Warehouses and packing halls stack cartons on pallets by hand, and the lifting injures people. They need a floor-mounted six-axis handling robot arm with a carton clamp, which takes cartons from a conveyor and sets them on pallets around it. The arm must also carry heavier tools, which users bolt on in place of the clamp.

It stands indoors, in paper dust, on an ordinary concrete floor. The site provides M24 floor anchors, 6 bar air and a separate cabinet with the 400 V drives and the controller. A failure of power or air must not drop the load. An overrun of the base, shoulder, elbow or wrist bend must end at a mechanical limit. Fitters must be able to reset the zero positions after a motor change.

We expect to sell 600 a year. The maker is a machine builder with cutting, forming, welding, machining, grinding, painting and assembly shops. It buys castings, forgings, mouldings, heat treatment, drives, pneumatics and electronics from the trade.

| Need | Target or limit |
|---|---|
| Payload, tool included | 150 kg, centre of mass up to 240 mm beyond the flange |
| Reach to the wrist centre | 2,700 mm |
| Travel, axes 1 to 6 | ±185°; −146 to 0°; −119 to 155°; ±350°; ±125°; ±350° |
| Speed, axes 1 to 6 | 110, 110, 100, 170, 170, 238°/s |
| Cartons | 30 kg, 300 to 330 mm wide, held at 1.5 g and kept central |
| Tool face | ISO 9409-1-160-6-M10 |
| Footprint | 2.1 × 2.0 m |
| Mass, all that stands on the floor | 2,100 kg |

---

**What the load asks of the shoulder**

I number the axes A1 to A6 from the floor. A1 stands 350 mm behind A2. The link is 1,250 mm long, the forearm 1,100 mm and the hand 230 mm. With the 55 mm offset at the elbow, the reach is 350 + 1,250 + 1,101 = 2,701 mm.

Stretched out level, 150 kg at the flange puts 150 × 9.81 × 2.58 = 3,800 N m on A2. I estimate 5,000 N m more from the arm itself. This moment decides most of the layout.

**Design decisions**

1. **The elbow motor sits at the elbow.** A parallelogram would let it stay at the shoulder with its reducer and take about 84 kg off the link's end. But a parallelogram can't pass its dead points, so it gives less than 180°, and A3 needs 274°. The reducer and motor therefore ride on the elbow.

2. **A spring carries most of the weight.** The A2 motor holds 35 × 221 × 0.8 = 6,190 N m at standstill, well below 8,800. A hydraulic balancer would be slimmer, but its gas charge needs checking. I use one coil spring of 33 mm wire, 260 mm across, in a housing that swings on the column.
   - With the link level it pulls 34 kN at 190 mm from A2, which is 6,500 N m. With the link upright, 12 kN acts at 24 mm and hardly matters.
   - With the link level, the wire sees 8 × 34,200 × 227 / (π × 33³) = 550 MPa, or about 670 on the coil's inner side with Wahl's factor, so it is preset and shot-peened. Its fatigue life, with the load swinging between 12 and 34 kN, has still to be worked out.
   - The worst pose is now a half-raised link with a level forearm. I estimate 4,500 N m there, with the load at the flange.
   - With the load's centre 240 mm beyond the flange, this grows to about 4,850. The 27 N m motor of A1 and A3 would hold only 4,770, so A2 has a 35 N m motor in the same frame. It needs an A2 mark, since it looks like theirs; the model doesn't have one yet.

3. **The wrist motors sit behind the elbow.** Three motors of 11 kg at the wrist would add about 33 × 9.81 × 1.48 = 480 N m to A3. Behind the elbow they help to balance the forearm instead. Two belts and a direct coupling drive three concentric shafts. Splines at the front let the wrist plug on as a unit and let the housing grow with heat.

4. **Cables pass up the middle of A1.** The A1 reducer is hollow, with trumpets of 116 mm bore, and its motor stands beside the bore. A straight bundle would twist by ±185° over a short length. A 2.4 m spiral of conduit inside the base takes the turn by bending.

5. **The A1 stop allows more than a full turn.** A fixed lug would limit the axis to less than 360°, and it needs 370°. A pin under the column therefore pushes a collar along a rod to a buffer, which it meets at about 186°. The drive's peak of 80 × 185 × 0.8 = 11,840 N m gives 35 kN at the 342 mm radius. Acting about 20 mm from the boss, this bends the 44 mm pin to about 83 MPa.

6. **Iron near the floor, aluminium farther out.** Base, column and link are ductile iron, which is more than twice as stiff as aluminium. Forearm and wrist are A356, because their weight loads A2 and A3. The forearm tube is 240 mm across with an 11 mm wall. The payload bends it to only about 4 MPa, so strength doesn't set its size.

7. **A floor plate spreads the anchors.** The foot's bolts stand in pairs 134 mm apart, too close for heavy anchors in ordinary concrete. The plate moves the anchors to at least 298 mm apart. At 25 mm it weighs 635 kg; at 40 mm the whole would weigh about 2,280 kg and break the limit.

8. **Both clamp jaws slide.** One fixed jaw would push each carton off the centre line. Two racks and a pinion tie the jaws together. Each slides 40 mm, so the pads open from 284 to 364 mm. A 50 mm cylinder pulls each jaw with 1,050 N. A 30 kg carton at 1.5 g needs 441 N, and the pads hold twice that at a friction coefficient of 0.42.

**What each axis needs and has**

All six have bought servomotors with spring-applied brakes, and cycloidal reducers with their own main bearings.

| Axis | Ratio | Needed at rest, N m | Rated, N m | Reducer, N m | Speed available |
|---|---|---|---|---|---|
| A1 | 185 | none | 3,108 | 6,900 | 136°/s |
| A2 | 221 | about 4,850 | 4,773; holds 6,190 | 7,000 | 114°/s |
| A3 | 221 | about 3,200 | 3,712 | 4,900 | 114°/s |
| A4 | 141 | about 730 | 1,044 | 1,200 | 191°/s |
| A5 | 141 | about 730 | 991 | 1,000 | 191°/s |
| A6 | 105 | none, load on its axis | 728 | 1,000 | 257°/s |

The needs count with the load 240 mm beyond the flange. For A4 and A5 it then hangs 470 mm from the wrist centre: 150 × 9.81 × 0.47 = 692 N m, plus the hand.

**Hoses, cables and zeroing**

- One conduit runs from the column through the link to the elbow. It slides in a guide, so the whole length in the link shares the bend.
- Air tube and valve cables follow the forearm through fairleads to a clip on the clamp.
- A1 to A5 have gauge cartridges for a probe, which finds a notch in the next link. Hoses wind round A6, so it has two flush marks.

**Making 600 a year**

- Large housings: sand cast with cores, then machined on their seats. At this volume patterns pay, while die-casting tools for such sizes would not. Drafted walls and loose cores follow from this.
- Shafts, pins and cartridges: turned; the shafts' bearing seats are ground and their splines cut.
- Guard, flat covers and most clamp plates: laser cut; the guard is also rolled.
- Clamp beams: sawn from slotted profile.
- Gauge arms, shoulder band, motor plate and fork cheek: screwed on first, then reamed with their neighbour for dowels.
- Bought: motors, reducers, mitre gears, bearings, belts, rails, cylinders, valves and conduit fittings.

**Order of assembly**

1. Pin and bolt the base to the plate. Fit the A1 stop and reducer.
2. Lower the column on. Add the A1 motor, A2 reducer and A2 stop.
3. Hang the link and fit the A2 motor.
4. Load the spring in a press and close its housing. A jack screw holds the rod out while the eye is pinned, and is then backed off.
5. Hang the forearm. Insert shafts, belts and wrist motors.
6. Build the wrist on the bench, shim its gears and plug it on.
7. Mount the clamp, lay the cables, and close boxes and guard. Zero the axes.

For service, the guard's front half draws off the standing robot and the rear half slides round after it. A window gives access to the arm belts.

**Check against the brief**

- **Payload:** met at rest, even with the link half raised and the forearm and flange level. A centre 240 mm beyond a level flange adds 353 N m, about 4,850 against the 6,190 that A2 holds. If the arm weighs a fifth more than I estimate, A2 needs at most 1,000 more, which it still holds. With the flange facing down, as in stacking, A2 needs about 4,200. Motor heating over a full cycle is to be tested. The stronger A2 motor costs about 3 kg and a larger drive in the cabinet.
- **Reach:** met, 2,701 mm for 2,700.
- **Travel:** met for the bare arm, as the stops of A1, A2, A3 and A5 meet about 1 to 2° past the ranges; whether the clamp's hoses bear the full turns of A4 and A6 is to be tested. These two axes have no mechanical stops; the controller limits them.
- **Speed:** the motors' top speeds cover every axis, with at least 3% in hand (A2); speed under full load is to be tested.
- **Cartons:** width met, 284 to 364 mm; the racks keep them central. Grip is to be tested on users' cartons.
- **Tool face:** met: six M10 on 160 mm, a 10 mm pin, a 100 mm bore and a 200 mm rim. A rim of 186 mm would hold the screws too, but tools couldn't centre on it. With A5 at 125° the rim clears the fork's buffer by 26 mm.
- **Footprint:** met, 1.85 × 1.75 m within 2.1 × 2.0 m.
- **Floor:** not shown yet. The pull on the eight M24 anchors in an emergency stop at full reach has to be worked out, and the buyer asked how thick and strong the concrete is.
- **Mass:** met as drawn, 1,900 kg of 2,100; the rod locks and larger stops must fit into the 200 kg left.
- **Power or air failure:** missed when the air stays away for long. The brakes close without current, and check valves keep air in the cylinders. No brake torque is specified yet; A2's brake needs at least 4,850 / 221 = 22 N m. The brakes' hold in the worst pose and the clamp's holding time are to be tested. Trapped air leaks away in the end, so the clamp's cylinders need rod locks that close without air; these make the clamp heavier and wider. Their room has to be worked out, since only 29 mm of rod is free between jaw and cross plate when the jaws are closed. Locked jaws can't follow a carton that gives way, so their grip is to be tested too.
- **Overrun:** missed at full speed and load. The stops end an overrun that the brakes have slowed; they are not sized for full speed and load. Their buffers, pins and lugs must be, once that energy is worked out; longer buffers may need more room past the travel.
- **Resetting zero:** met for A1 to A5 by probe; A6 relies on its marks, and isn't shown to be close enough. They are set by eye, and 1 mm between them is 0.6°, which is enough to tell the motor's turn, 3.4° at the flange. The resolver gives the rest, but only if a new motor's resolver stands to the splines as the old one's did; how fitters make sure of that has to be worked out.
- **Paper dust:** to be tested.

Two weak spots remain open. At the far end of A3 the conduit bends tighter than its makers advise, so it wears; it needs a wider loop or a conduit rated for that bend. The hoses' slack hangs in an open loop at the elbow, where it can catch, and needs a retractor.

The model that follows doesn't yet have the rod locks, the full-speed stops, the A2 motor's mark or these two changes. All of them hold up the robot's release.

design.py (build123d, millimetres) builds the pieces and their assembly, and ends with product, the parts list, where each made piece names the folder of its shop programs. Part 1 of 5:

FILE: design.py
"""Six-axis handling robot, 150 kg at 2,700 mm, on its floor plate, with a carton clamp."""
import contextlib
import functools
import math
from collections import defaultdict
from typing import NamedTuple

from build123d import *


# ---- Skeleton and pose
PLATE_T = 25
A2_OUT, A2_UP, LINK_LENGTH, A4_DROP, FOREARM, HAND_LENGTH = 350, 750, 1250, 55, 1100, 230
A2_POSE, A3_POSE = -95, 98  # controller angles: the link arm is upright at -90, the forearm in line with it at 0
A5_POSE = 90 - A2_POSE - A3_POSE  # the flange faces down

X, Y, Z = Vector(1, 0, 0), Vector(0, 1, 0), Vector(0, 0, 1)
BASE = Pos(0, 0, PLATE_T)
LINK = BASE * Pos(A2_OUT, 0, A2_UP) * Rot(0, A2_POSE, 0)  # on A2; x runs to A3, z to the rear
ARM = LINK * Pos(LINK_LENGTH, 0, 0) * Rot(0, A3_POSE, 0) * Pos(0, 0, -A4_DROP)  # on the A4 line under A3
WRIST = ARM * Pos(FOREARM, 0, 0)
HAND = Pos(WRIST.position)
TOOL = HAND * Pos(0, 0, -HAND_LENGTH)

# ---- Shop standards
PITCH = {3: 0.5, 4: 0.7, 5: 0.8, 6: 1, 8: 1.25, 10: 1.5, 12: 1.75, 16: 2, 20: 2.5, 24: 3}
FINE = 1.5  # pitch of gland and socket threads
CLEAR = {3: 3.4, 4: 4.5, 5: 5.5, 6: 6.6, 8: 9, 10: 11, 12: 13.5, 16: 17.5, 24: 26}
DRAFT = math.tan(math.radians(1.5))
LEAD_IN, SLIP, PRESS = 0.5, 0.04, 0.06  # chamfer of turned edges; play of a spigot in its bore; oversize of a bush, drawn cup or seal
WIDE_SLIP, SHRINK, GROUND_SHRINK = 0.12, 0.06, 0.02  # play of a large turned spigot; oversize of a turned pin or spigot that is shrunk in; undersize of a hub on a ground seat
CHAMFER_SLOPE, WINDOW_R = math.tan(math.radians(30)), 5  # the lead-in of a milled bore; the corners of a milled window
CORD, GROOVE_W, GROOVE_DEPTH = 2, 2.7, 1.5  # O-rings: squeezed 25%, groove filled to 78%
# Screws go in to torque with threadlocker, which also seals those in through holes. They are of class 10.9 in iron and steel, and of class 8.8 in aluminium,
CIRCLIPS = {20: (19, 1.2, 2.6, 4), 30: (28.6, 1.5, 3.5, 5), 32: (33.7, 1.2, 3.2, 5.4), 47: (49.5, 1.75, 4.4, 6.4), 55: (58, 2, 5, 6.8)}  # DIN 471 and 472: groove, thickness, width, lugs
CLIP_PLAY = 0.1
SPLINE_M, SPLINE_ANGLE, SPLINE_PLAY, RUN_OUT = 0.8, 20, 0.06, 12


class Key(NamedTuple):
    """A parallel key to DIN 6885, with its depths in the shaft and in the hub."""
    wide: float
    high: float
    length: float
    sunk: float
    room: float


SHAFT_KEY, TUBE_KEY = Key(6, 6, 18, 3.5, 2.8), Key(8, 5, 18, 3.1, 2)  # the low form spares a tube's wall
KEYS = {20: SHAFT_KEY, 24: Key(8, 7, 40, 4, 3.3), 32: Key(10, 8, 45, 5, 3.3), 30: TUBE_KEY, 35: TUBE_KEY, 50: TUBE_KEY}


class Splines(NamedTuple):
    """A sliding spline of this outside diameter."""
    tip: float

    @property
    def teeth(self):
        return math.floor(self.tip / SPLINE_M) - 2

    @property
    def shift(self):
        return round((self.tip / SPLINE_M - 2 - self.teeth) / 2, 2)

    @property
    def bore(self):
        return self.tip - 3

    def neck(self, z):
        """The groove that the hob runs out in."""
        return (self.tip - 4, z, RUN_OUT)


A4_SPLINE, A5_SPLINE, SHAFT_SPLINE = Splines(50), Splines(30), Splines(16)


# ======================================================================== Features
class Cut(NamedTuple):
    """A machined feature at each of its places, whose z points out of the metal.
    Holes (drill, tap, ream), chamfers and windows go down from the place; faces, bores, spigots, flats and keyseats have their floor there."""
    name: str
    kind: str
    places: list
    d: float
    depth: float
    span: float = 0  # the length of a flat, window or keyseat; the open diameter inside a face or bore; the rough one of a spigot; a fine pitch
    through: bool = False
    sink: float = 0  # the diameter of a countersink
    tip: float = 0.18  # the length of the drill's point over its diameter


def on(point, way, x=None):
    """The place at a point whose z runs along way."""
    return Location(Plane(origin=point, z_dir=way, x_dir=x or (Y if abs(Vector(way).X) > 0.9 else X)))


def ring(centre, circle, angles, start=0):
    """Places on a bolt circle: so many, evenly spaced, or at the angles given."""
    angles = [start + 360 * k / angles for k in range(angles)] if isinstance(angles, int) else angles
    return [centre * Pos(circle / 2 * math.cos(math.radians(a)), circle / 2 * math.sin(math.radians(a))) for a in angles]


def spots(centre, points):
    return [centre * Pos(*p) for p in points]


def grid(centre, wide, high=0):
    """Places at the corners of a rectangle, or at the ends of a line."""
    return spots(centre, [(x, y) for x in sorted({-wide / 2, wide / 2}) for y in sorted({-high / 2, high / 2})])


def up(places, by):
    return [p * Pos(0, 0, by) for p in places]


def under(places, by):
    """The same places, seen from the face that lies so far below."""
    return [p * Pos(0, 0, -by) * Rot(180, 0, 0) for p in places]


def outline(corners, radius=0):
    """A polygon with its corners rounded to that radius, or to their own third number."""
    with BuildSketch() as flat:
        Polygon(*[corner[:2] for corner in corners], align=None)
        for corner in corners:
            if size := (*corner, radius)[2]:
                fillet(flat.vertices().sort_by_distance(corner[:2])[0], size)
    return flat.sketch


def revolved(points, at=Pos(), radius=0):
    """A solid of revolution from (r, z) corners; radius rounds those that lie off the axis and have no third number."""
    with BuildPart() as solid:
        with BuildSketch(Plane.XZ):
            add(outline([p if p[0] else (*p, 0) for p in points], radius))
        revolve(axis=Axis.Z)
    return at * solid.part


def disc(d, z0, z1, at=Pos()):
    return at * Solid.make_cylinder(d / 2, z1 - z0, Plane.XY.offset(z0))


def block(x0, x1, y0, y1, z0, z1):
    return Solid.make_box(x1 - x0, y1 - y0, z1 - z0, Plane((x0, y0, z0)))


def oval(x0, r0, x1, r1):
    """Two circles on the x axis and the tangents between them."""
    s = (r0 - r1) / (x1 - x0)
    c = math.sqrt(1 - s * s)
    a, b, d, e = (x0 + r0 * s, -r0 * c), (x1 + r1 * s, -r1 * c), (x1 + r1 * s, r1 * c), (x0 + r0 * s, r0 * c)
    with BuildSketch() as flat:
        with BuildLine():
            Line(a, b)
            ThreePointArc(b, (x1 + r1, 0), d)
            Line(d, e)
            ThreePointArc(e, (x0 - r0, 0), a)
        make_face()
    return flat.sketch.face()


def across(sketch, y0, y1):
    """A sketch in (x, z), drawn out from y0 to y1."""
    return Solid.extrude((Plane.XZ.offset(-y0) * sketch).face(), Y * (y1 - y0))


def boss(wide, high, radius, z0, z1, at=Pos()):
    """A cast pad with round corners, of this size at z1 and with draft toward z0."""
    more = abs(z1 - z0) * DRAFT
    with BuildPart() as pad:
        for z, grow in ((z0, more), (z1, 0)):
            with BuildSketch(Plane.XY.offset(z)):
                RectangleRounded(wide + 2 * grow, high + 2 * grow, radius + grow)
        loft(ruled=True)
    return at * pad.part


def cutter(cut):
    """The room that one feature takes."""
    r = cut.d / 2
    if cut.kind in ("face", "bore"):
        return disc(cut.d, 0, cut.depth)
    if cut.kind == "spigot":
        return disc(cut.span, 0, cut.depth).cut(disc(cut.d, 0, cut.depth))
    if cut.kind == "flat":
        return block(-cut.span / 2, cut.span / 2, -r, r, 0, cut.depth)
    if cut.kind == "keyseat":
        return Solid.extrude(oval(r - cut.span / 2, r, cut.span / 2 - r, r), Z * cut.depth)
    if cut.kind == "window":
        return Solid.extrude(outline([(-cut.span / 2, -r), (cut.span / 2, -r), (cut.span / 2, r), (-cut.span / 2, r)], WINDOW_R).face(), -Z * cut.depth)
    if cut.kind == "chamfer":
        return revolved([(0, -cut.depth - 1), (r - CHAMFER_SLOPE, -cut.depth - 1), (r + cut.depth * CHAMFER_SLOPE, 0), (0, 0)])
    if cut.sink:
        return revolved([(0, 0), (0, -cut.depth), (r, -cut.depth), (r, r - cut.sink / 2), (cut.sink / 2, 0)])
    if cut.through:
        return disc(cut.d, -cut.depth, 0)
    if cut.kind == "drill":
        return revolved([(0, 0), (0, -cut.depth - cut.tip * cut.d), (r, -cut.depth), (r, 0)])
    core, deep = pilot(cut)
    return revolved([(0, 0), (0, -deep - cut.tip * core), (core / 2, -deep), (core / 2, -cut.depth), (r, -cut.depth), (r, 0)])


def pilot(cut):
    """Diameter and depth of the drill that goes before a tap or reamer."""
    return (round(cut.d - PITCH[cut.d], 1), cut.depth + 2.5 * PITCH[cut.d]) if cut.kind == "tap" else (cut.d - 0.3, cut.depth + 1.5)


def milled_bore(d):
    """The size at which a circle-milled bore takes a bought spigot over the mill's whole scatter."""
    return d + (0.08 if d <= 200 else 0.12)


def lead_in(name, mouths, d, length=1):
    """The chamfer over which a seal or bearing enters its bore."""
    return Cut(name + " lead-in", "chamfer", mouths, d, length)


def o_ring_groove(bore, at):
    return disc(bore + 2 * GROOVE_W, -GROOVE_DEPTH, 0, at).cut(disc(bore - SLIP, -GROOVE_DEPTH, 0, at))


def machine(cuts):
    """Takes the features out of the part that is being built."""
    if cuts:
        add([place * room for cut in cuts for room in [cutter(cut)] for place in cut.places], mode=Mode.SUBTRACT)


class Round(NamedTuple):
    """A turned shape: steps (diameter, length) from z = 0 upward, outside and in the bore; grooves (diameter, z, width) outside, recesses likewise in the bore."""
    outside: list
    inside: list = []
    grooves: list = []
    recesses: list = []
    mouth: float = 0  # the radius of the bore's upper edge

    @property
    def length(self):
        return sum(length for _, length in self.outside)


def stepped(steps, side=1):
    """The (r, z) corners of a row of steps with a lead-in at every edge; side is -1 in a bore."""
    corners, z = [], 0
    for k, (d, length) in enumerate(steps):
        rises = [side * (d - steps[j][0]) / 2 if 0 <= j < len(steps) else 1 for j in (k - 1, k + 1)]
        a, b = (LEAD_IN if rise > LEAD_IN else 0 for rise in rises)
        corners += [(d / 2 - side * a, z), (d / 2, z + a), (d / 2, z + length - b), (d / 2 - side * b, z + length)]
        z += length
    return list(dict.fromkeys(corners))


def turned(shape, cuts=(), keyway=0):
    """A turned piece, with its milled and drilled features and a keyway toward +x for a shaft of that diameter."""
    with BuildPart() as piece:
        with BuildSketch(Plane.XZ) as half:
            bore = stepped(shape.inside, -1) or [(0, 0), (0, shape.length)]
            lip = (bore[-2][0], shape.length)
            Polygon(*stepped(shape.outside), *([*bore[:-2], lip] if shape.mouth else bore)[::-1], align=None)
            if shape.mouth:
                fillet(half.vertices().sort_by_distance(lip)[0], shape.mouth)
            for side, grooves in ((Align.MIN, shape.grooves), (Align.MAX, shape.recesses)):
                for d, z, width in grooves:
                    with Locations((d / 2, z)):
                        Rectangle(5, width, align=(side, Align.MIN), mode=Mode.SUBTRACT)
        revolve(axis=Axis.Z)
        if keyway:
            add(keyway_room(keyway, 0, shape.length), mode=Mode.SUBTRACT)
        machine(cuts)
    return piece.part


def plate(sketch, thickness, cuts=()):
    """A piece cut from plate, with its milled and drilled features."""
    with BuildPart() as piece:
        extrude(sketch, thickness, dir=Z)
        machine(cuts)
    return piece.part


def keyway_room(shaft, z0, z1):
    key = KEYS[round(shaft)]
    return block(0, shaft / 2 + key.room, -key.wide / 2, key.wide / 2, z0, z1)


def keyseats(d, *heights):
    key = KEYS[d]
    return Cut("keyseat", "keyseat", [on((d / 2 - key.sunk, 0, z), X, Z) for z in heights], key.wide, key.sunk + 1, key.length)


def clip_groove(d, z):
    """The groove of a circlip whose upper face lies at z."""
    groove, thickness = CIRCLIPS[d][:2]
    return (groove, z - thickness - CLIP_PLAY, thickness + CLIP_PLAY)


def seal_groove(d, z):
    """The groove of an O-ring round a spigot."""
    return (d - 2 * GROOVE_DEPTH, z - GROOVE_W / 2, GROOVE_W)


def involute_flanks(module, teeth, angle, thickness, radii):
    """The points at the given radii on each flank, anticlockwise from a tooth that lies on +x."""
    pitch, angle = module * teeth / 2, math.radians(angle)
    rolled = [math.acos(min(1, pitch * math.cos(angle) / r)) for r in radii]
    flank = [(r, thickness / 2 / pitch + math.tan(angle) - angle - math.tan(a) + a) for r, a in zip(radii, rolled)]
    return [[(r * math.cos(math.tau * k / teeth - side * a), r * math.sin(math.tau * k / teeth - side * a)) for r, a in flank[::side]] for k in range(teeth) for side in (1, -1)]


def toothed_prism(flanks, z0, z1, root=1):
    """Under the flanks the gaps go on toward the centre, to that share of their radius."""
    with BuildPart() as prism:
        with BuildSketch(Plane.XY.offset(z0)):
            with BuildLine():
                add([Edge.make_three_point_arc(*flank[k:k + 3]) for flank in flanks for k in range(0, len(flank) - 1, 2)])
                for k, (a, b) in enumerate(zip(flanks, flanks[1:] + flanks[:1])):
                    Polyline(a[-1], *[Vector(a[-1]) * root, Vector(b[0]) * root] * (k % 2 and root < 1), b[0])
            make_face()
        extrude(amount=z1 - z0)
    return prism.part


def spline_flanks(spline, hub=False):
    """Those of the shaft's teeth, or of the gaps in the hub."""
    thickness = SPLINE_M * (math.pi / 2 + 2 * spline.shift * math.tan(math.radians(SPLINE_ANGLE))) - SPLINE_PLAY * (not hub)
    root, top = spline.bore / 2 - 0.1 if hub else spline.tip / 2 - 2.25 * SPLINE_M, spline.tip / 2 + 0.15
    return involute_flanks(SPLINE_M, spline.teeth, SPLINE_ANGLE, thickness, [root + (top - root) * k / 4 for k in range(5)])


def hobbed(blank, spline, *spans):
    return casting(blank, [disc(spline.tip + 1, *span).cut(toothed_prism(spline_flanks(spline), *span)) for span in spans])


def spline_room(spline, z0, z1):
    return toothed_prism(spline_flanks(spline, hub=True), z0, z1)


def set_screw_holes(hub, shaft, *heights):
    return Cut("set screw", "tap", [on((hub / 2, 0, z), X) for z in heights], 5, (hub - shaft) / 2, through=True)


def section(x, y0, y1, z0, z1, full):
    """The outline across x, parted at z = 0 with draft to both sides; full runs from 0, an ellipse, to 1, nearly square."""
    side, corner, y, edges = 0.414 + 0.586 * full, 0.776 + 0.224 * full, (y0 + y1) / 2, []
    for wide, high, way in ((y1 - y, z1, 1), (y0 - y, z1, -1), (y0 - y, z0, 1), (y1 - y, z0, -1)):
        lean = min(DRAFT * abs(high / wide), 0.3)
        poles = [(x, y + wide * u * (1 - lean * v), high * v) for u, v in ((1, 0), (1, side), (corner, corner), (side, 1), (0, 1))]
        edges.append(Edge.make_bezier(*poles[::way]))
    return Wire(edges)


def even(rows, count):
    """Rows at even steps, on curves that pass through the given ones and never overshoot them."""
    steps = [math.hypot(b[0] - a[0], max(abs(v - u) for u, v in zip(a[1:5], b[1:5]))) for a, b in zip(rows, rows[1:])]
    rates = [[(v - u) / h for u, v in zip(a, b)] for a, b, h in zip(rows, rows[1:], steps)]
    slopes = [rates[0], *([2 * p * q / (p + q) if p * q > 0 else 0 for p, q in zip(a, b)] for a, b in zip(rates, rates[1:])), rates[-1]]
    for i in range(count):
        s, k = i * sum(steps) / (count - 1), 0
        while k < len(steps) - 1 and s > steps[k]:
            s, k = s - steps[k], k + 1
        t, h = s / steps[k], steps[k]
        yield [(1 + 2 * t) * (1 - t) ** 2 * a + t * (1 - t) ** 2 * h * p + t * t * (3 - 2 * t) * b + t * t * (t - 1) * h * q
               for a, b, p, q in zip(rows[k], rows[k + 1], slopes[k], slopes[k + 1])]


def body(rows, wall=0, count=14, at=Pos()):
    """A smooth cast body along x through rows (x, y0, y1, z0, z1, full); with wall, the room inside it."""
    rows = [(x, y0 + wall, y1 - wall, z0 + wall, z1 - wall, full) for x, y0, y1, z0, z1, full in rows]
    return at * Solid.make_loft([section(*row) for row in even(rows, count)])


def layered(rows):
    """A smooth body along y through ovals (y, rear x, rear radius, front radius); the front circle lies on the y axis."""
    return Solid.make_loft([(on((0, y, 0), Y) * oval(x, rear, 0, front)).outer_wire() for y, x, rear, front in rows])


def casting(outside, rooms=(), cuts=()):
    """A casting with its stock, less its cored rooms, less what is machined away."""
    with BuildPart() as piece:
        add(outside, clean=False)
        for room in rooms:
            add(room, mode=Mode.SUBTRACT, clean=False)
        machine(cuts)
    return piece.part


# ======================================================================== Motors and reducers
class Motor(NamedTuple):
    """A servomotor with brake and resolver: the flange face lies on z = 0 and the shaft points to +z."""
    frame: float
    flange: float
    spigot: float
    circle: float
    screw: int
    shaft: float
    shaft_length: float
    rotor: float
    stator_end: float
    brake_end: float
    length: float
    power: Location
    signal: Location
    socket: float  # size of the power socket


# IEC 60072 flanges 215 / 180 and 130 / 110
MAIN_MOTOR = Motor(192, 12, 180, 215, 12, 32, 58, 104, 195, 245, 290, on((119, 24, -220), Y), on((107, 14, -262), Y), 48)
WRIST_MOTOR = Motor(126, 10, 110, 130, 8, 24, 50, 64, 150, 195, 230, on((78, -18, -156), Z), on((74, 20, -197), Z), 32)
SIGNAL_SOCKET, MOTOR_SPIGOT_H = 26, 4


class Reducer(NamedTuple):
    """A cycloidal reducer with its main bearings: the output face lies on z = 0, the body toward +z."""
    carrier: float
    case: float
    flange: float
    case_from: float
    flange_from: float
    flange_to: float
    length: float
    case_screws: tuple  # size, circle, count
    carrier_screws: tuple  # size, circle, count or angles
    sleeve: tuple  # input gear: diameter, from, to
    socket: tuple  # its bore: diameter or spline, depth
    bore: float = 0
    offset: tuple = (0, 0)

    def case_places(self, at, z):
        """The case screws at that height, with z toward the output."""
        _, circle, count = self.case_screws
        return under(ring(at, circle, count, 180 / count), -z)

    def carrier_places(self, at, z=0):
        return under(ring(at, *self.carrier_screws[1:]), -z)


A1_MOTOR_AT, A1_FILL = (-165, 95), (-70, -70)
A1_POSTS = [post + 15 * k - 22.5 for post in (30, 150, 270) for k in range(4)]
TWELVE = [15 + 30 * k for k in range(12)]
A1_GEAR = Reducer(450, 480, 560, 10, 70, 110, 150, (12, 525, 24), (16, 340, A1_POSTS), (50, -72, 45), (32, 54), 130, (A1_MOTOR_AT[0], -A1_MOTOR_AT[1]))
A2_GEAR = Reducer(310, 353, 395, 10, 80, 120, 150, (12, 374, 24), (16, 250, TWELVE), (50, 20, 178), (32, 54))
A3_GEAR = Reducer(250, 284, 330, 10, 30, 60, 125, (12, 306, 16), (16, 200, TWELVE), (50, 20, 320), (32, 54))
A4_GEAR = Reducer(178, 190, 230, 6, 15, 45, 95, (10, 210, 20), (10, 160, [side + 16 * k - 24 for side in (90, 270) for k in range(4)]), (66, 30, 95), (A4_SPLINE, 36), 38)
HAND_GEAR = Reducer(144, 160, 194, 5, 30, 50, 75, (8, 177, 16), (10, 124, 8), (30, 15, 75), (SHAFT_SPLINE, 40))
DRAW_SCREW, DRAW_PLUG = on((0, 0, 22), -Z), on((0, 0, 0), -Z)  # the A5 shaft is drawn into its reducer through a plugged hole in the carrier
A1_PORTS = {60: on((*A1_GEAR.offset, 0), -Z), 14: on((A1_FILL[0], -A1_FILL[1], 0), -Z)}  # O-rings round the input and the oil way
A3_PLUGS = [on((0, side * (A3_GEAR.flange / 2 - 1), 45), Y * side) for side in (-1, 1)]  # fill and drain, on spot faces
A1_DRAIN, PIPE_D, PIPE_PITCH, PIPE_L = on((0, -A1_GEAR.case / 2, 130), -Y), 13.2, 1.337, 150  # R 1/4, under the lowest gear
CLAMP_SCREWS, HOLDER_SCREWS = 76, 44
# Under A1 the cable set lies in a spiral of conduit, which winds up and opens like a clock spring. Radius and bearing of its fixed end, and of the end on the carrier
SPIRAL_OUTER, SPIRAL_INNER = (382, 250), (165, 840)
CARRIER_CLAMP = Rot(0, 0, -SPIRAL_INNER[1]) * on((SPIRAL_INNER[0], 0, A1_GEAR.length - 6.1), Z, Y)

A1_FACE, A2_FACE, A3_FACE, A4_FACE, A5_FACE, A6_FACE = 325, -85, -215, -385, 117, -200  # output faces along their axes
A1_SEAT = on((0, 0, A1_FACE), -Z)
A2_SEAT, A2_ON_LINK = on((A2_OUT, A2_FACE, A2_UP), Y), on((0, A2_FACE, 0), Y)
A3_SEAT, A3_ON_LINK = on((0, A3_FACE, A4_DROP), Y), on((LINK_LENGTH, A3_FACE, 0), Y)
A4_SEAT, A5_SEAT, A6_SEAT = on((A4_FACE, 0, 0), -X), on((0, A5_FACE, 0), -Y), on((0, 0, A6_FACE), Z)
A1_MOTOR, A2_MOTOR, A3_MOTOR = on((*A1_MOTOR_AT, 405), -Z, -X), on((A2_OUT, 100, A2_UP), -Y, Z), on((0, 112, A4_DROP), -Y, Z)
SEAL, A1_SEAL, A2_SEAL, A3_SEAL = (50, 72, 8), 341, 78, on((0, -78, A4_DROP), -Y)  # DIN 3760 lip seals, and the floors of their bores


def motor_outline(motor, less=0):
    half, corner = motor.frame / 2 - 1 - less, motor.frame * 0.15
    return outline([(half, -corner), (half, corner), (corner, half), (-corner, half), (-half, corner), (-half, -corner), (-corner, -half), (corner, -half)], 6)


def angle_socket(at, size):
    with BuildPart() as socket:
        with Locations(at):
            Box(size + 2, size, size, align=(Align.CENTER, Align.CENTER, Align.MAX))
        fillet(socket.edges(), 3)
    return socket.part


def make_motor_stator(motor):
    with BuildPart() as stator:
        with BuildSketch():
            RectangleRounded(motor.frame, motor.frame, 14)
            with Locations(ring(Pos(), motor.circle, 4, 45)):
                Circle(CLEAR[motor.screw] / 2, mode=Mode.SUBTRACT)
        extrude(amount=-motor.flange)
        extrude(motor_outline(motor), motor.stator_end, dir=-Z)
        add(disc(motor.spigot - SLIP, 0, MOTOR_SPIGOT_H))
        add([disc(motor.rotor + 2, 19.8 - motor.stator_end, -24.8), disc(motor.shaft + 3.1, -motor.stator_end, MOTOR_SPIGOT_H)], mode=Mode.SUBTRACT)
    return stator.part


def make_motor_rotor(motor):
    """Shaft with its key, magnet pack, brake disc and resolver rotor."""
    key = KEYS[motor.shaft]
    with BuildPart() as rotor:
        add(turned(Round([(motor.shaft + 3, motor.length - 8), (motor.shaft, motor.shaft_length - 2)])).moved(Pos(0, 0, 10 - motor.length)))
        add(disc(motor.rotor, 20 - motor.stator_end, -25))
        add(disc(motor.rotor, -motor.stator_end - 12, -motor.stator_end - 4))
        add(disc(50, 12 - motor.length, -motor.brake_end - 4))
        add(block(0, motor.shaft / 2 + key.high - key.sunk, -key.wide / 2, key.wide / 2, motor.shaft_length - 3 - key.length, motor.shaft_length - 3))
    return rotor.part


def make_motor_brake(motor):
    with BuildPart() as brake:
        extrude(Pos(0, 0, -motor.brake_end) * motor_outline(motor, 0.5), motor.brake_end - motor.stator_end, dir=Z)
        add(angle_socket(motor.power, motor.socket))
        add([disc(motor.rotor + 4, -motor.stator_end - 12.3, -motor.stator_end), disc(motor.shaft + 6, -motor.length, 0)], mode=Mode.SUBTRACT)
    return brake.part


def make_motor_resolver(motor):
    with BuildPart() as cap:
        extrude(Pos(0, 0, -motor.length) * motor_outline(motor), motor.length - motor.brake_end, dir=Z)
        chamfer(cap.edges().group_by(Axis.Z)[0], 4)
        add(angle_socket(motor.signal, SIGNAL_SOCKET))
        add(disc(51, 6 - motor.length, -motor.brake_end), mode=Mode.SUBTRACT)
    return cap.part


def carrier_threads(gear):
    size = gear.carrier_screws[0]
    return [Cut("output", "tap", gear.carrier_places(Pos()), size, 2 * size + 1),
            *[Cut("plug", "tap", [DRAW_PLUG], 12, gear.sleeve[1], through=True)] * (gear is HAND_GEAR), *[clamp_screws(CARRIER_CLAMP)] * (gear is A1_GEAR)]


def case_threads(gear):
    return seated_thread("oil plugs", A3_PLUGS, 12, 15, 21) * (gear is A3_GEAR) + [Cut("drain", "tap", [A1_DRAIN], PIPE_D, 13, PIPE_PITCH, True)] * (gear is A1_GEAR)


def make_reducer_case(gear):
    """The pin housing with the outer races. A hollow reducer is open at the back, and so is that of A2, whose oil fills the column's recess and is changed from there."""
    race, back = gear.carrier + 6.1, [(gear.carrier + 0.1 if gear.bore or gear is A2_GEAR else gear.sleeve[0] + 1, 6)]
    shape = Round([(gear.case, gear.flange_from - gear.case_from), (gear.flange, gear.flange_to - gear.flange_from), (gear.case - SLIP, gear.length - gear.flange_to)],
                  [(gear.carrier + 0.1, 9.9), (race, gear.length - gear.case_from - 15.9), *back])
    with BuildPart() as case:
        add(turned(shape).moved(Pos(0, 0, gear.case_from)))
        machine([Cut("case", "drill", gear.case_places(Pos(), gear.flange_from), CLEAR[gear.case_screws[0]], gear.flange_to - gear.flange_from), *case_threads(gear)])
        if gear is A3_GEAR:
            machine([Cut("oil ways", "drill", A3_PLUGS, 10, (gear.flange - gear.carrier) / 2, through=True)])
        if gear is A2_GEAR:
            machine([Cut("stop pins", "ream", [A2_SEAT.inverse() * SEGMENT_AT * p for p in up(SEGMENT_PINS, -SEGMENT_T)], SEGMENT_PIN[0], gear.flange_to - gear.flange_from, through=True)])
        if gear is not A1_GEAR:
            add(o_ring_groove(gear.case, Pos(0, 0, gear.flange_to)), mode=Mode.SUBTRACT)
    return case.part


def make_reducer_carrier(gear):
    """The carrier with its cranks, cycloid discs and inner races."""
    d, z0, z1 = gear.sleeve
    axis, length = Pos(*gear.offset), gear.length - 6.1
    with BuildPart() as carrier:
        add(turned(Round([(gear.carrier - SLIP, gear.case_from + 10), (gear.carrier + 6, length - gear.case_from - 10)], [(gear.bore, length)] if gear.bore else [])))
        add([disc(d + 0.1, z0 - 0.2, z1 + 0.2, axis), disc(d + 8.4, 31.8, 42.2, axis)], mode=Mode.SUBTRACT)
        machine(carrier_threads(gear))
        if gear is A1_GEAR:
            add([disc(10, -20, 0, A1_PORTS[14]), *[o_ring_groove(*port) for port in A1_PORTS.items()]], mode=Mode.SUBTRACT)
    return carrier.part


def make_reducer_input(gear):
    (d, z0, z1), (bore, deep) = gear.sleeve, gear.socket
    socket = (z0, z0 + deep) if z0 < 0 else (z1 - deep, z1)
    with BuildPart() as pinion:
        add([turned(Round([(d, z1 - z0)])).moved(Pos(0, 0, z0)), disc(d + 8, 32, 42)])
        for room in (disc(bore.bore, *socket), spline_room(bore, *socket)) if isinstance(bore, Splines) else (disc(bore, *socket), keyway_room(bore, *socket)):
            add(room, mode=Mode.SUBTRACT)
        if gear is HAND_GEAR:
            machine([Cut("head", "face", [DRAW_SCREW], 11, 8), Cut("draw screw", "drill", [DRAW_SCREW], CLEAR[6], 14)])
        if 0 < gear.bore < d:
            add(disc(gear.bore, z0, z1), mode=Mode.SUBTRACT)
    return pinion.part


def motor_seat(motor, at, stock=6, thread=20):
    """Face, spigot bore and tapped holes for a main motor."""
    face = under([at], 0)
    return [Cut("motor face", "face", face, 1.46 * motor.frame, stock),
            Cut("motor spigot", "bore", up(face, -MOTOR_SPIGOT_H - 1), milled_bore(motor.spigot), MOTOR_SPIGOT_H + 1),
            Cut("motor screws", "tap", ring(face[0], motor.circle, 4, 45), motor.screw, thread)]


# A1 to A5 are zeroed through gauge cartridges: the probe screws onto one, and its stylus drops into a notch in the next link.
# The hoses wind round A6, so it has two flush marks instead: they tell the motor's turn, and the resolver the rest
GAUGE_D, GAUGE_ARM, GAUGE_ARM_T, GAUGE_FOOT = 12, 90, 12, (40, 28)
GAUGE_SCREWS, GAUGE_PINS, GAUGE_PIN = grid(Pos(), 0, 13), grid(Pos(), 26), (6, 20)  # whatever carries a cartridge is pinned to its link
A2_ZERO, A3_ZERO, A3_GAUGE_Y = -90, 90, -148  # the other axes are zeroed at 0


def zero_notch(place):
    return Cut("zero notch", "drill", [place], 2, 4, sink=5)


def gauge_arm_holes(at):
    """Those under the foot of a gauge arm, which runs along the place's x."""
    return [Cut("gauge arm screws", "tap", [at * p for p in GAUGE_SCREWS], 6, 11), Cut("gauge arm pins", "ream", [at * p for p in GAUGE_PINS], GAUGE_PIN[0], GAUGE_PIN[1] - GAUGE_ARM_T + 1)]


def clamp_screws(*places):
    return Cut("clamp screws", "tap", [p for place in places for p in grid(place, 0, CLAMP_SCREWS)], 8, 14)


def clamp_pad(place, high):
    return boss(44, 100, 12, -high, 0, place)


def seated_thread(name, places, size, depth, seat, stock=6, through=False):
    """A spot face with a tapped hole in it."""
    return [Cut(name + " seat", "face", places, seat, stock), Cut(name, "tap", places, size, depth, through=through)]


# ======================================================================== Floor plate and base
PLATE_SIZE, ANCHOR_D = (1850, 1750), 28
ANCHORS = grid(Pos(), 940, 1320) + grid(Pos(), 1400, 940)
FOOT_R, FOOT_FLATS, FOOT_BACK, FOOT_H, FOOT_CIRCLE = 515, 452, -500, 38, 960
FOOT_BOLTS = ring(Pos(), FOOT_CIRCLE, [corner + side for corner in (45, 135, 225, 315) for side in (-8, 8)])
FOOT_PIN_ANGLES = (135, 315)  # a round pin and a diamond pin, whose lands lie across the line between them
FOOT_PINS, FOOT_POCKET = ring(Pos(), FOOT_CIRCLE, FOOT_PIN_ANGLES), Pos(512, 0)
BASE_TOP = A1_FACE - A1_GEAR.flange_to
BASE_OUTSIDE = [(0, -4), (FOOT_R, -4), (FOOT_R - 1, 36), (508, 43), (486, 47), (470, 60), (461, 90), (452, 100), (445, 100), (439, 122), (345, 126), (286, 196), (285, BASE_TOP + 4), (0, BASE_TOP + 4)]
BASE_ROOM = [(0, -20), (432, -20), (428, 96), (414, 108), (336, 112), (280, 178), (237, 182), (235, 235), (0, 235)]
GUARD_FOOT, GUARD_TOP, GUARD_T, GUARD_SCREW_UP = (445.2, 100.5), (393, 302), 2, 12
GUARD_SLOPE = math.degrees(math.atan2(GUARD_FOOT[0] - GUARD_TOP[0], GUARD_TOP[1] - GUARD_FOOT[1]))
# The guard is two halves, and comes off the standing robot: the front one is drawn off, and the rear one slides round to the front and follows it.
# That lays open the A1 stop, the drain and the hand hole. Bearing of the front one, its arc, and its screws
GUARD_FRONT, GUARD_ARC, GUARD_SCREW_ANGLES = -40, 179.8, (-86, -25, 55, 86)


def on_guard(bearing, height):
    """A place on the guard's inside, so far up its slope."""
    return Rot(0, 0, bearing) * Pos(GUARD_FOOT[0], 0, GUARD_FOOT[1]) * Rot(0, 90 - GUARD_SLOPE, 0) * Pos(-height, 0)


GUARD_HALVES, GUARD_SCREWS = [Rot(0, 0, GUARD_FRONT + a) for a in (180, 0)], [on_guard(a, GUARD_SCREW_UP) for a in GUARD_SCREW_ANGLES]
PANEL_AT = on((FOOT_BACK, 0, 0), (-1, 0, DRAFT), -Y)  # on the drafted face; x runs to the robot's right, y up
PANEL_SCREWS = spots(PANEL_AT, [(x, y) for x in (-85, 85) for y in (36, 110)])
CABLE_ARCH, ARCH_TOP, BASE_HOLDER = (120, 84), 130, on((-476, 0, 84), -Z)
SPIRAL_HOLDER = Rot(0, 0, SPIRAL_OUTER[1]) * on((SPIRAL_OUTER[0], 0, CABLE_ARCH[1]), -Z, Y)
BASE_HOLDER_SCREWS = [p for top in under([BASE_HOLDER, SPIRAL_HOLDER], ARCH_TOP - CABLE_ARCH[1]) for p in grid(top, 0, HOLDER_SCREWS)]
HAND_HOLE = Rot(0, 0, SPIRAL_INNER[1]) * Pos(360, 0, 104)  # to the clamp on the carrier
EARTH_AT = Pos(-85, 73)
EARTH_STUDS = [PANEL_AT * EARTH_AT, Pos(-480, 80, ARCH_TOP)]  # for the cable set's earth, and outside for the second one that the inverters call for
# The A1 stop: a pin under the column drags a collar along a rod and against a buffer, which lets the axis pass half a turn each way.
# The pin stands 30 out of its boss and bears 200 kN, six times what the drive can push with
STOP_R, STOP_Z, STOP_ROD_D, STOP_LUG_Y, STOP_LUG_W, STOP_LUG_TOP, STOP_BUFFER_L = 342, 216, 35, 157, 36, 244, 50
STOP_COLLAR, STOP_PIN_D, STOP_PIN_Z = Round([(106, 30)], [(STOP_ROD_D + 0.3, 30)]), 46, 250
STOP_PIN = Round([(STOP_PIN_D + SHRINK, 80), (44, 30)])
STOP_ROD_L, STOP_AXIS = 2 * STOP_LUG_Y + STOP_LUG_W, on((-STOP_R, 0, STOP_Z), Y)
STOP_TRAVEL = STOP_LUG_Y - STOP_LUG_W / 2 - 1.6 - STOP_BUFFER_L - STOP_COLLAR.length / 2
STOP_SCREW, A1_NOTCH = Pos(-STOP_R, -STOP_LUG_Y, STOP_LUG_TOP), Pos(-325, 150, STOP_LUG_TOP)
BASE_CUTS = [
    Cut("mounting face", "face", [on((0, 0, 0), -Z)], 2 * FOOT_R + 12, 4, 850),
    Cut("reducer face", "face", [Pos(0, 0, BASE_TOP)], 590, 4, 460),
    Cut("reducer bore", "bore", [Pos(0, 0, 180)], milled_bore(A1_GEAR.case), BASE_TOP - 180, 468),
    Cut("bolt seats", "face", up(FOOT_BOLTS + FOOT_PINS, FOOT_H), 44, 4),
    Cut("foot bolts", "drill", up(FOOT_BOLTS, FOOT_H), CLEAR[24], FOOT_H, through=True),
    Cut("locating pins", "ream", up(FOOT_PINS, FOOT_H), 20, FOOT_H, through=True),
    Cut("reducer screws", "tap", A1_GEAR.case_places(A1_SEAT, A1_GEAR.flange_to), 12, 22),
    Cut("holder screws", "drill", BASE_HOLDER_SCREWS, CLEAR[8], ARCH_TOP - CABLE_ARCH[1], through=True),
    Cut("stop rod", "drill", [on((-STOP_R, side * (STOP_ROD_L / 2 + 2), STOP_Z), Y * side) for side in (-1, 1)], STOP_ROD_D + 0.25, STOP_LUG_W + 4, through=True),
    Cut("stop rod screw", "tap", [STOP_SCREW], 8, 12, through=True),
    zero_notch(A1_NOTCH),
    Cut("drain pipe", "drill", up([A1_SEAT * A1_DRAIN], 54), 16, 55, through=True),
    Cut("earth studs", "tap", EARTH_STUDS, 6, 12),
    Cut("panel screws", "tap", PANEL_SCREWS, 8, 16),
    Cut("hand hole", "face", [HAND_HOLE], 110, 72),
    Cut("guard screws", "tap", [half * p for half in GUARD_HALVES for p in GUARD_SCREWS], 6, 10)]
PLATE_CUTS = [Cut("foot bolts", "tap", up(FOOT_BOLTS, PLATE_T), 24, PLATE_T, through=True),
              Cut("locating pins", "ream", up(FOOT_PINS, PLATE_T), 20, PLATE_T, through=True)]


def floor_plate_outline():
    with BuildSketch() as flat:
        RectangleRounded(*PLATE_SIZE, 6)
        with Locations(ANCHORS):
            Circle(ANCHOR_D / 2, mode=Mode.SUBTRACT)
    return flat.sketch


def make_floor_plate():
    return plate(floor_plate_outline(), PLATE_T, PLATE_CUTS)


@functools.cache
def base_outside():
    with BuildPart() as base:
        add(revolved(BASE_OUTSIDE))
        add(boss(1200, 2 * FOOT_FLATS - 8, 20, -10, 230, Pos(FOOT_BACK + 610, 0)), mode=Mode.INTERSECT)
        for corner in (45, 135, 225, 315):  # pockets for the foot bolts
            add(boss(120, 190, 20, 101, FOOT_H + 3, Rot(0, 0, corner) * FOOT_POCKET), mode=Mode.SUBTRACT)
        add(boss(120, 64, 14, 101, FOOT_H + 3, Rot(0, 0, 6) * FOOT_POCKET), mode=Mode.SUBTRACT)  # the recess at the front
        add([boss(34, 210, 10, -4, ARCH_TOP, Pos(FOOT_BACK + 17 + ARCH_TOP * DRAFT, 0)), boss(60, 200, 10, -4, 98, Pos(FOOT_BACK + 42, 0))])
        add([boss(76, STOP_LUG_W, 12, 118, STOP_LUG_TOP, p) for p in grid(Pos(10 - STOP_R, 0), 0, 2 * STOP_LUG_Y)])
        for side in (-1, 1):  # a buttress behind each lug
            for z, wide, long in ((118, 34, 100), (STOP_Z - STOP_ROD_D / 2 - 4, 28, 32)):
                with BuildSketch(Plane((20 - STOP_R, side * (STOP_LUG_Y + long / 2), z))):
                    RectangleRounded(wide, long, 8)
            loft(ruled=True)
        add(boss(40, 66, 12, 118, ARCH_TOP, under([SPIRAL_HOLDER], -CABLE_ARCH[1])[0]))
    return base.part


def base_rooms():
    return [revolved(BASE_ROOM, radius=5).cut(boss(40, 66, 12, -32, 0, SPIRAL_HOLDER)), boss(130, CABLE_ARCH[0], 10, -4, CABLE_ARCH[1], Pos(FOOT_BACK + 20, 0))]


def make_base_frame():
    return casting(base_outside(), base_rooms(), BASE_CUTS)


def make_stop_rod():
    return turned(Round([(STOP_ROD_D, STOP_ROD_L)]))


def make_stop_collar():
    return turned(STOP_COLLAR)


def make_stop_pin():
    return turned(STOP_PIN)


TRUMPET = Round([(A1_GEAR.bore + 0.09, 36), (146, 14)], [(116, 50)], mouth=12)  # one at each end of the cable way through A1


def make_cable_trumpet():
    return turned(TRUMPET)


def make_base_guard():
    slope = math.radians(GUARD_SLOPE)
    with BuildPart() as shell:
        with BuildSketch(Plane.XZ.rotated((0, 0, -GUARD_ARC / 2))):
            Polygon(GUARD_TOP, GUARD_FOOT, *[(r + GUARD_T * math.cos(slope), z + GUARD_T * math.sin(slope)) for r, z in (GUARD_FOOT, GUARD_TOP)], align=None)
        revolve(axis=Axis.Z, revolution_arc=GUARD_ARC)
        machine([Cut("screws", "drill", up(GUARD_SCREWS, GUARD_T + 0.5), CLEAR[6], GUARD_T + 1, through=True)])
    return shell.part


# The connector box: a panel on the base and a cast hood that carries the sockets; the flange sealant between them is left off
PANEL_T, HOOD_DEPTH, HOOD_WALL = 5, 190, 6
HOOD_MOUTH, HOOD_BACK = (470, 190, 102), (440, 115, 122)  # width, height, and height of the middle over the floor plate
HOOD_AT = PANEL_AT * Pos(0, 0, PANEL_T)
HOOD_SCREWS = grid(Pos(0, HOOD_BACK[2]), HOOD_MOUTH[0] - 34, 64)
SOCKETS = {"motors": (0, 112, 35), "data": (110, 112, 20), "valves": (-105, 112, 16), "air": (-145, 112, 16)}  # x, y, hole
SOCKET_AT = {name: Pos(x, y, HOOD_DEPTH) for name, (x, y, _) in SOCKETS.items()}
SOCKET_FLANGE, SOCKET_HOLES, SOCKET_WINDOW = (140, 43), (130, 32), 112  # bulkhead housing of size 24B, EN 175301-801
MOTOR_SOCKET_SCREWS = grid(SOCKET_AT["motors"], *SOCKET_HOLES)
HOOD_CUTS = [Cut("joint face", "flat", under([Pos(0, HOOD_MOUTH[2])], 0), HOOD_MOUTH[1] + 10, 3, HOOD_MOUTH[0] + 10),
             Cut("panel screws", "tap", under(HOOD_SCREWS, 0), 6, 14),
             Cut("motor socket", "window", [SOCKET_AT["motors"]], SOCKETS["motors"][2], HOOD_WALL, SOCKET_WINDOW),
             *[Cut(name + " socket", "tap", [SOCKET_AT[name]], SOCKETS[name][2], HOOD_WALL, FINE, True) for name in ("data", "valves", "air")],
             Cut("socket screws", "tap", MOTOR_SOCKET_SCREWS, 4, HOOD_WALL, through=True)]


def panel_outline():
    with BuildSketch() as flat:
        with Locations((0, HOOD_MOUTH[2])):
            RectangleRounded(*HOOD_MOUTH[:2], 16)
        with Locations((0, 54)):
            RectangleRounded(CABLE_ARCH[0], 72, 10, mode=Mode.SUBTRACT)
        with Locations([PANEL_AT.inverse() * p for p in PANEL_SCREWS]):
            Circle(CLEAR[8] / 2, mode=Mode.SUBTRACT)
        with Locations(EARTH_AT):
            Circle(10, mode=Mode.SUBTRACT)
        with Locations(HOOD_SCREWS):
            Circle(CLEAR[6] / 2, mode=Mode.SUBTRACT)
    return flat.sketch


def make_connector_panel():
    return plate(panel_outline(), PANEL_T)


def hood_body(less=0):
    with BuildPart() as hood:
        for z, (wide, high, y) in ((-3, HOOD_MOUTH), (HOOD_DEPTH - less, HOOD_BACK)):
            with BuildSketch(Plane((0, y, z))):
                RectangleRounded(wide - 2 * less, high - 2 * less, 16 - less)
        loft(ruled=True)
        fillet(hood.edges().group_by(Axis.Z)[-1], 9 - less)
    return hood.part


def hood_room():
    ribs = [boss(32, 12, 4, HOOD_DEPTH, -5, Pos(math.copysign(9, p.position.X), 0) * p) for p in HOOD_SCREWS]
    return hood_body(HOOD_WALL).cut(*ribs)


def make_connector_hood():
    return casting(hood_body(), [hood_room()], HOOD_CUTS)


# ======================================================================== Rotating column
TABLE_AT, TABLE_UNDER, TABLE_TOP, HUB_TOP = Pos(20, 25), 308, 400, 365
TABLE = [(0, TABLE_UNDER), (437, TABLE_UNDER), (436, 334, 8), (350, 353, 55), (326, TABLE_TOP, 14), (0, TABLE_TOP)]
TABLE_ROOM = [(0, 290), (416, 290), (414, 322), (380, 331), (343, 348), (324, 372), (312, 386), (0, 386)]
DRUM_AT, DRUM_R, DRUM_FACE, DRUM_END = on((A2_OUT, 0, A2_UP), Y), 255, A2_FACE + A2_GEAR.flange_to, 265
DRUM = [(0, DRUM_FACE - 4), (DRUM_R, DRUM_FACE - 4), (DRUM_R, 170, 400), (DRUM_R - 7, 225, 200), (232, DRUM_END), (0, DRUM_END)]
DRUM_ROOM = [(0, 104), (146, 104), (166, 84), (226, 66), (241, 66), (241, 168), (234, 221), (214, 258), (214, 300), (0, 300)]
# rows up the pedestal: z, rear x, front x, y to either side of its middle, full
PEDESTAL_AT = on((0, 148, 0), Y, Z)
PEDESTAL = [(318, 60, 395, -128, 120, 0.3), (400, 84, 385, -108, 104, 0.4), (480, 92, 432, -104, 104, 0.55), (560, 100, 508, -104, 104, 0.7), (660, 122, 572, -104, 104, 0.7)]
BALANCER_Y, TRUNNION, HORN_SEAT = -185, (-430, 605), 215  # the horns' seats lie so far to each side of the counterbalance
HORN_TOP, HORN_T = 705, 36
NEAR_HORN = [(-550, 362, 45), (-215, 362), (-170, 316), (170, 316), (-50, 365, 220), (-175, 480, 300), (-385, HORN_TOP), (-485, HORN_TOP), (-550, 440)]
FAR_HORN = [(-550, 362), (-240, 362), (-240, 388), (-298, 420, 60), (-298, 560), (-385, HORN_TOP), (-485, HORN_TOP), (-550, 440)]  # its toe runs out into the motor pad
FAR_HORN_Y = BALANCER_Y + HORN_SEAT - 16
# Ribs under the table take the counterbalance's pull from the horns to the hub: a wide one under the far horn, and a fan toward the near one
RIB_R, RIB_L, RIB_T, RIB_ANGLES, HORN_RIB_T, HUB_UNDER = 315, 220, 26, range(201, 286, 21), 46, A1_FACE - 4
FLANK, FLANK_Y, FLANK_T = [(-320, 325), (150, 325), (150, 700), (230, 950), (-120, 700), (-300, 520)], 246, 12
CONDUIT_Z, CONDUIT_X, FLANK_CLAMP = 450, 320, on((-10, 295, 476), Z, Y)
COLUMN_CLAMP = on((245, -130, CONDUIT_Z - 34), Z, Vector(-0.3, -1, 0))
BOX_AT, BOX_SIZE, BOX_H = Pos(-182, 328, 412), (230, 120), 70
BOX_SCREWS = grid(Pos(), 150)
TRUNNION_SEATS = [on((TRUNNION[0], BALANCER_Y + side * HORN_SEAT, TRUNNION[1]), Y * side) for side in (-1, 1)]
PIN_D, PIN_HEAD, PIN_HEAD_T, PIN_CIRCLE = 35, 76, 8, 57
# A sling of three legs lifts the folded robot
EYE_BOLTS = [Pos(TRUNNION[0] - 5, BALANCER_Y - HORN_SEAT + 16, HORN_TOP - 2), Pos(A2_OUT - 60, 130, A2_UP + DRUM_R), on((-350, BALANCER_Y + HORN_SEAT + 3.5, 560), Y, Z)]
FORK_SLOT_SCREWS = [on((x, BALANCER_Y - HORN_SEAT - 7, 425), -Y) for x in (-450, -280)]
HORN_HOLE, HORN_LEDGE = on((-385, BALANCER_Y - HORN_SEAT - 8, 460), -Y), Pos(-340, BALANCER_Y - HORN_SEAT, 392)
BAND_FROM, BAND_TO, BAND_Y, BAND_W, BAND_T = -32, 125, 8, 88, 6  # degrees up from the front
BAND_SCREWS = [DRUM_AT * Rot(0, 0, -a) * on((DRUM_R, 0, BAND_Y + BAND_W / 2), X, Z) for a in (BAND_FROM + 7, BAND_TO - 7)]
A1_GAUGE, STOP_PIN_SEAT = A1_NOTCH * Pos(0, 0, 112), on((STOP_R, 0, STOP_PIN_Z + STOP_PIN.length), -Z)
TRUMPET_SEAT = Pos(0, 0, HUB_TOP - 2)
A2_GAUGE_ANGLE, A2_GAUGE_Y = 70, 19
A2_GAUGE = DRUM_AT * Rot(0, 0, -A2_GAUGE_ANGLE) * on((DRUM_R + 0.3 + BAND_T, 0, A2_GAUGE_Y), X)
BAND_PINS = [DRUM_AT * Rot(0, 0, -A2_GAUGE_ANGLE) * on((DRUM_R + 0.3 + BAND_T, 0, y), X) for y in (45, 59)]
COLUMN_PLUGS = [on((*A1_FILL, HUB_TOP - 1), Z), *ring(on(A2_MOTOR.position, Y), 308, (90, 0))]  # A1 fill; A2 drain, under the gear's lowest point; A2 fill and level
# The A2 stop: a segment carries two block buffers, which lugs in the link's cup meet 2 degrees past the range.
# Five of the reducer's screws hold it down, and two hardened pins take the blow into the column
A2_RANGE, OVERRUN, BLOCK_BUFFER, BLOCK_ANGLE, BLOCK_R, BLOCK_FOOT = (-146, 0), 2, (40, 55, 60), 50.5, 198, 8
SEGMENT_MIDDLE, SEGMENT_R, SEGMENT_T, SEGMENT_PIN, SEGMENT_PIN_IN = -82.5, (177.5, 217), 70, (12, 80), 16
PIN_M6 = 0.015  # oversize of an ISO 8734 pin, m6
SEGMENT_AT = A2_SEAT * Rot(0, 0, SEGMENT_MIDDLE) * Pos(0, 0, A2_GEAR.flange_from - SEGMENT_T)
SEGMENT_SCREWS, SEGMENT_PINS = (under(ring(Pos(), A2_GEAR.case_screws[1], angles), 0) for angles in (range(-30, 31, 15), (-22.5, 22.5)))
SEGMENT_PIN_SEATS = [SEGMENT_AT * p for p in up(SEGMENT_PINS, A2_GEAR.flange_from - A2_GEAR.flange_to - SEGMENT_T)]

COLUMN_CUTS = [
    Cut("carrier seat", "bore", [A1_SEAT], milled_bore(A1_GEAR.carrier), 5, 120),
    Cut("carrier screw seats", "face", A1_GEAR.carrier_places(A1_SEAT, -22), 26, 62),
    Cut("carrier screws", "drill", A1_GEAR.carrier_places(A1_SEAT, -22), CLEAR[16], 22, through=True),
    Cut("A1 motor face", "flat", [Pos(A1_MOTOR.position)], 206, 4, 206),
    *motor_seat(MAIN_MOTOR, A1_MOTOR)[1:],
    Cut("A1 input", "face", [Pos(*A1_MOTOR_AT, A1_FACE - 1)], 56, 27),
    Cut("A1 seal", "bore", [Pos(*A1_MOTOR_AT, A1_SEAL)], SEAL[1], 10, 56),
    Cut("reducer face", "face", under([A2_SEAT], -A2_GEAR.flange_to), 2 * DRUM_R + 6, 4, 340),
    Cut("reducer bore", "bore", under([A2_SEAT], -A2_GEAR.length - 1), milled_bore(A2_GEAR.case), 31, 340),
    Cut("A2 input", "face", under([DRUM_AT], -105), 56, 37),
    Cut("A2 seal", "bore", under([DRUM_AT], -A2_SEAL), SEAL[1], 10, 56),
    lead_in("seal", [Pos(*A1_MOTOR_AT, A1_SEAL + 9), *under([DRUM_AT], 10 - A2_SEAL)], SEAL[1]),
    Cut("reducer screws", "tap", A2_GEAR.case_places(A2_SEAT, A2_GEAR.flange_to), 12, 23),
    Cut("stop segment pins", "ream", SEGMENT_PIN_SEATS, SEGMENT_PIN[0], SEGMENT_PIN_IN + 2),
    *motor_seat(MAIN_MOTOR, A2_MOTOR),
    Cut("trunnion seats", "face", TRUNNION_SEATS, PIN_HEAD + 4, 7),
    Cut("trunnion bores", "bore", up(TRUNNION_SEATS, -40), PIN_D, 40),
    Cut("trunnion screws", "tap", [p for seat in TRUNNION_SEATS for p in ring(seat, PIN_CIRCLE, 4, 45)], 8, 14),
    *seated_thread("eye bolts", EYE_BOLTS, 16, 24, 42, 3),
    *seated_thread("fork slot screws", FORK_SLOT_SCREWS, 20, 27, 44, 5),
    Cut("horn hole", "tap", [HORN_HOLE], 10, 18),
    clamp_screws(COLUMN_CLAMP, FLANK_CLAMP),
    Cut("box screws", "tap", [BOX_AT * p for p in BOX_SCREWS], 6, 14),
    Cut("gauge seat", "face", [A1_GAUGE], 21, 6),
    Cut("gauge", "ream", [A1_GAUGE], GAUGE_D, 42, through=True),
    Cut("stop pin", "bore", [STOP_PIN_SEAT], STOP_PIN_D, STOP_PIN.outside[0][1] + 1),
    Cut("trumpet seat", "face", [TRUMPET_SEAT], 150, 46, 120),
    Cut("trumpet bore", "bore", under([TRUMPET_SEAT], -1), A1_GEAR.bore, HUB_TOP - A1_FACE - 1, 120),
    *seated_thread("oil plug", COLUMN_PLUGS, 12, 40, 22, 5, through=True),
    Cut("band pins", "ream", BAND_PINS, GAUGE_PIN[0], GAUGE_PIN[1] + 1, tip=0.3),
    Cut("band screws", "tap", BAND_SCREWS, 8, 12)]


def web(corners, y, thickness, radius):
    """An upright cast wall of that outline, so thick at its top, with draft and round edges."""
    top = max(corner[1] for corner in corners)
    with BuildPart() as wall:
        extrude(Plane.XZ * outline(corners, radius), thickness + 30, both=True)
        half = [(thickness / 2 + 0.75 * DRAFT * (top - z), z) for z in (TABLE_UNDER - 10, top + 10)]
        extrude(Plane.YZ * outline(half + [(-w, z) for w, z in half[::-1]]), 700, both=True, mode=Mode.INTERSECT)
        fillet([e for face in wall.faces().sort_by(SortBy.AREA)[-2:] for e in face.edges()], 4)
    return Pos(0, y, 0) * wall.part


def stop_pin_boss(top):
    """It is long in the way of the blow."""
    return boss(76, 130, 36, top, STOP_PIN_Z + STOP_PIN.outside[1][1], Pos(STOP_R, 0))


@functools.cache
def column_outside():
    with BuildPart() as column:
        add(revolved(TABLE, TABLE_AT))
        add(revolved([(0, HUB_TOP), (195, HUB_TOP), (232, TABLE_TOP + 5), (0, TABLE_TOP + 5)]), mode=Mode.SUBTRACT)
        add(boss(198, 198, 16, 350, A1_MOTOR.position.Z + 4, Pos(*A1_MOTOR_AT)))
        add(revolved([(0, 350), (78, 350), (86, 420), (0, 420)], Pos(*A1_MOTOR_AT), 6), mode=Mode.SUBTRACT)
        add(body(PEDESTAL, count=9, at=PEDESTAL_AT))
        add(revolved(DRUM, DRUM_AT, 8))
        add(boss(260, 400, 12, 365, 385, Pos(-372, BALANCER_Y)))  # the shelf between the horns
        add(web(NEAR_HORN, BALANCER_Y - HORN_SEAT + 16, HORN_T, 10))
        add(boss(330, 26, 8, -28, 0, HORN_LEDGE))
        add(stop_pin_boss(TABLE_UNDER + 2))
        add(web(FAR_HORN, FAR_HORN_Y, HORN_T, 10))
        add(web(FLANK, FLANK_Y, FLANK_T, 12))
        add([clamp_pad(COLUMN_CLAMP, 50), clamp_pad(FLANK_CLAMP, 86)])
        add([boss(30, 30, 14, -20, 2, A1_GAUGE), boss(46, 46, 20, -20, 2, EYE_BOLTS[1]), *[boss(32, 32, 14, -82, 0, BOX_AT * p) for p in BOX_SCREWS]])
    return column.part


@functools.cache
def column_rooms():
    hub = revolved([(0, HUB_UNDER), (236, HUB_UNDER), (236, 350), (213, 362), (244, 396), (244, 420), (0, 420)], radius=4)
    motor_pad = boss(206, 206, 20, 420, 368, Pos(*A1_MOTOR_AT))
    pedestal = body([(330, *PEDESTAL[1][1:]), *PEDESTAL[1:]], 15, 9, PEDESTAL_AT).cut(disc(2 * DRUM_R + 2, 0, 300, DRUM_AT), disc(490, 300, HUB_TOP - 5))
    bosses = [stop_pin_boss(TABLE_TOP), boss(30, 30, 14, 0, -41, A1_GAUGE)]
    places = [(HORN_RIB_T, Pos(-RIB_R, FAR_HORN_Y)), *[(RIB_T, Rot(0, 0, a) * Pos(RIB_R, 0)) for a in RIB_ANGLES]]
    ribs = [boss(RIB_L, thickness, 6, TABLE_TOP, HUB_UNDER, at) for thickness, at in places]
    below = revolved(TABLE_ROOM, TABLE_AT).cut(hub, motor_pad, disc(182, 338, 380, Pos(*A1_MOTOR_AT)), *bosses).cut(*ribs).fuse(pedestal)
    ways = [disc(122, 290, 380), disc(84, 35, 110, on((CONDUIT_X, 0, CONDUIT_Z), Y)), disc(70, 200, 275, on((190, 0, CONDUIT_Z + 5), Y)),
            across(Pos(FLANK_CLAMP.position.X, 510) * Rot(0, 0, 90) * oval(0, 55, 135, 55), FLANK_Y - 24, FLANK_Y + 24)]
    drum = revolved(DRUM_ROOM, DRUM_AT, 5).cut(boss(50, 50, 20, 0, -40, EYE_BOLTS[1]), *[disc(34, -24, 3, p) for p in COLUMN_PLUGS[1:]])
    return [below, *ways, drum, revolved([(0, 0), (172, 0), (172, 68), (0, 68)], DRUM_AT, 1.5)]


def make_rotating_column():
    return casting(column_outside(), column_rooms(), COLUMN_CUTS)


BAND_AT = DRUM_AT * Rot(0, 0, -BAND_TO) * Pos(0, 0, BAND_Y)
BAND_R = DRUM_R + 0.3
BAND_CUTS = [Cut("screws", "drill", [BAND_AT.inverse() * p for p in up(BAND_SCREWS, BAND_T + 1)], CLEAR[8], BAND_T + 2, through=True),
             Cut("pins", "ream", [BAND_AT.inverse() * p for p in BAND_PINS], GAUGE_PIN[0], BAND_T + 1, through=True),
             Cut("gauge", "ream", [BAND_AT.inverse() * A2_GAUGE], GAUGE_D, BAND_T + 1, through=True)]


def make_shoulder_band():
    with BuildPart() as band:
        with BuildSketch(Plane.XZ):
            with Locations((BAND_R, 0)):
                Rectangle(BAND_T, BAND_W, align=Align.MIN)
        revolve(axis=Axis.Z, revolution_arc=BAND_TO - BAND_FROM)
        machine(BAND_CUTS)
    return band.part


SEGMENT_BUFFERS = [Rot(0, 0, side * BLOCK_ANGLE) * on((BLOCK_R, -side * BLOCK_BUFFER[2] / 2, BLOCK_BUFFER[1] / 2), Y * side) for side in (-1, 1)]
SEGMENT_CUTS = [Cut("screws", "drill", SEGMENT_SCREWS, CLEAR[12], SEGMENT_T, through=True), Cut("pins", "ream", SEGMENT_PINS, SEGMENT_PIN[0], SEGMENT_T, through=True),
                Cut("buffers", "tap", SEGMENT_BUFFERS, 8, 15)]


def segment_outline():
    with BuildSketch() as flat:
        with BuildLine():
            inner, outer = (CenterArc((0, 0), SEGMENT_R[0], -BLOCK_ANGLE, 2 * BLOCK_ANGLE), CenterArc((0, 0), SEGMENT_R[1], -BLOCK_ANGLE, 2 * BLOCK_ANGLE))
            Line(inner @ 0, outer @ 0)
            Line(inner @ 1, outer @ 1)
        make_face()
        with Locations([Rot(0, 0, side * BLOCK_ANGLE) * Pos(BLOCK_R, 0) for side in (-1, 1)]):
            Rectangle(2 * BLOCK_BUFFER[0], BLOCK_BUFFER[2], mode=Mode.SUBTRACT)
        fillet(flat.vertices(), 2)
    return flat.sketch


def make_stop_segment():
    return plate(segment_outline(), SEGMENT_T, SEGMENT_CUTS)


# The resolver box and its board
BOX_WALL, LID_T, BOARD_SIZE, BOARD_T, BOARD_Z, GLAND_HOLE = 6, 4, (186, 84), 1.6, 18, 12
LID_GASKET_T, LID_GAP = 1.5, 1  # closed-cell foam; the lid is drawn down on four stop rings
LID_SCREWS = grid(Pos(0, 0, BOX_H), BOX_SIZE[0] - 18, BOX_SIZE[1] - 18)
BOARD_SCREWS = spots(Pos(0, 0, BOARD_Z), [(x, y) for x in (-87, 0, 87) for y in (-36, 36)])
BOARD_PLUGS = {**{f"J{k + 1}": (-70 + 28 * k, -24) for k in range(6)}, "J7": (66, 24)}
LID_CUTS = [Cut("glands", "tap", spots(Pos(0, 0, LID_T), BOARD_PLUGS.values()), GLAND_HOLE, LID_T, FINE, True)]
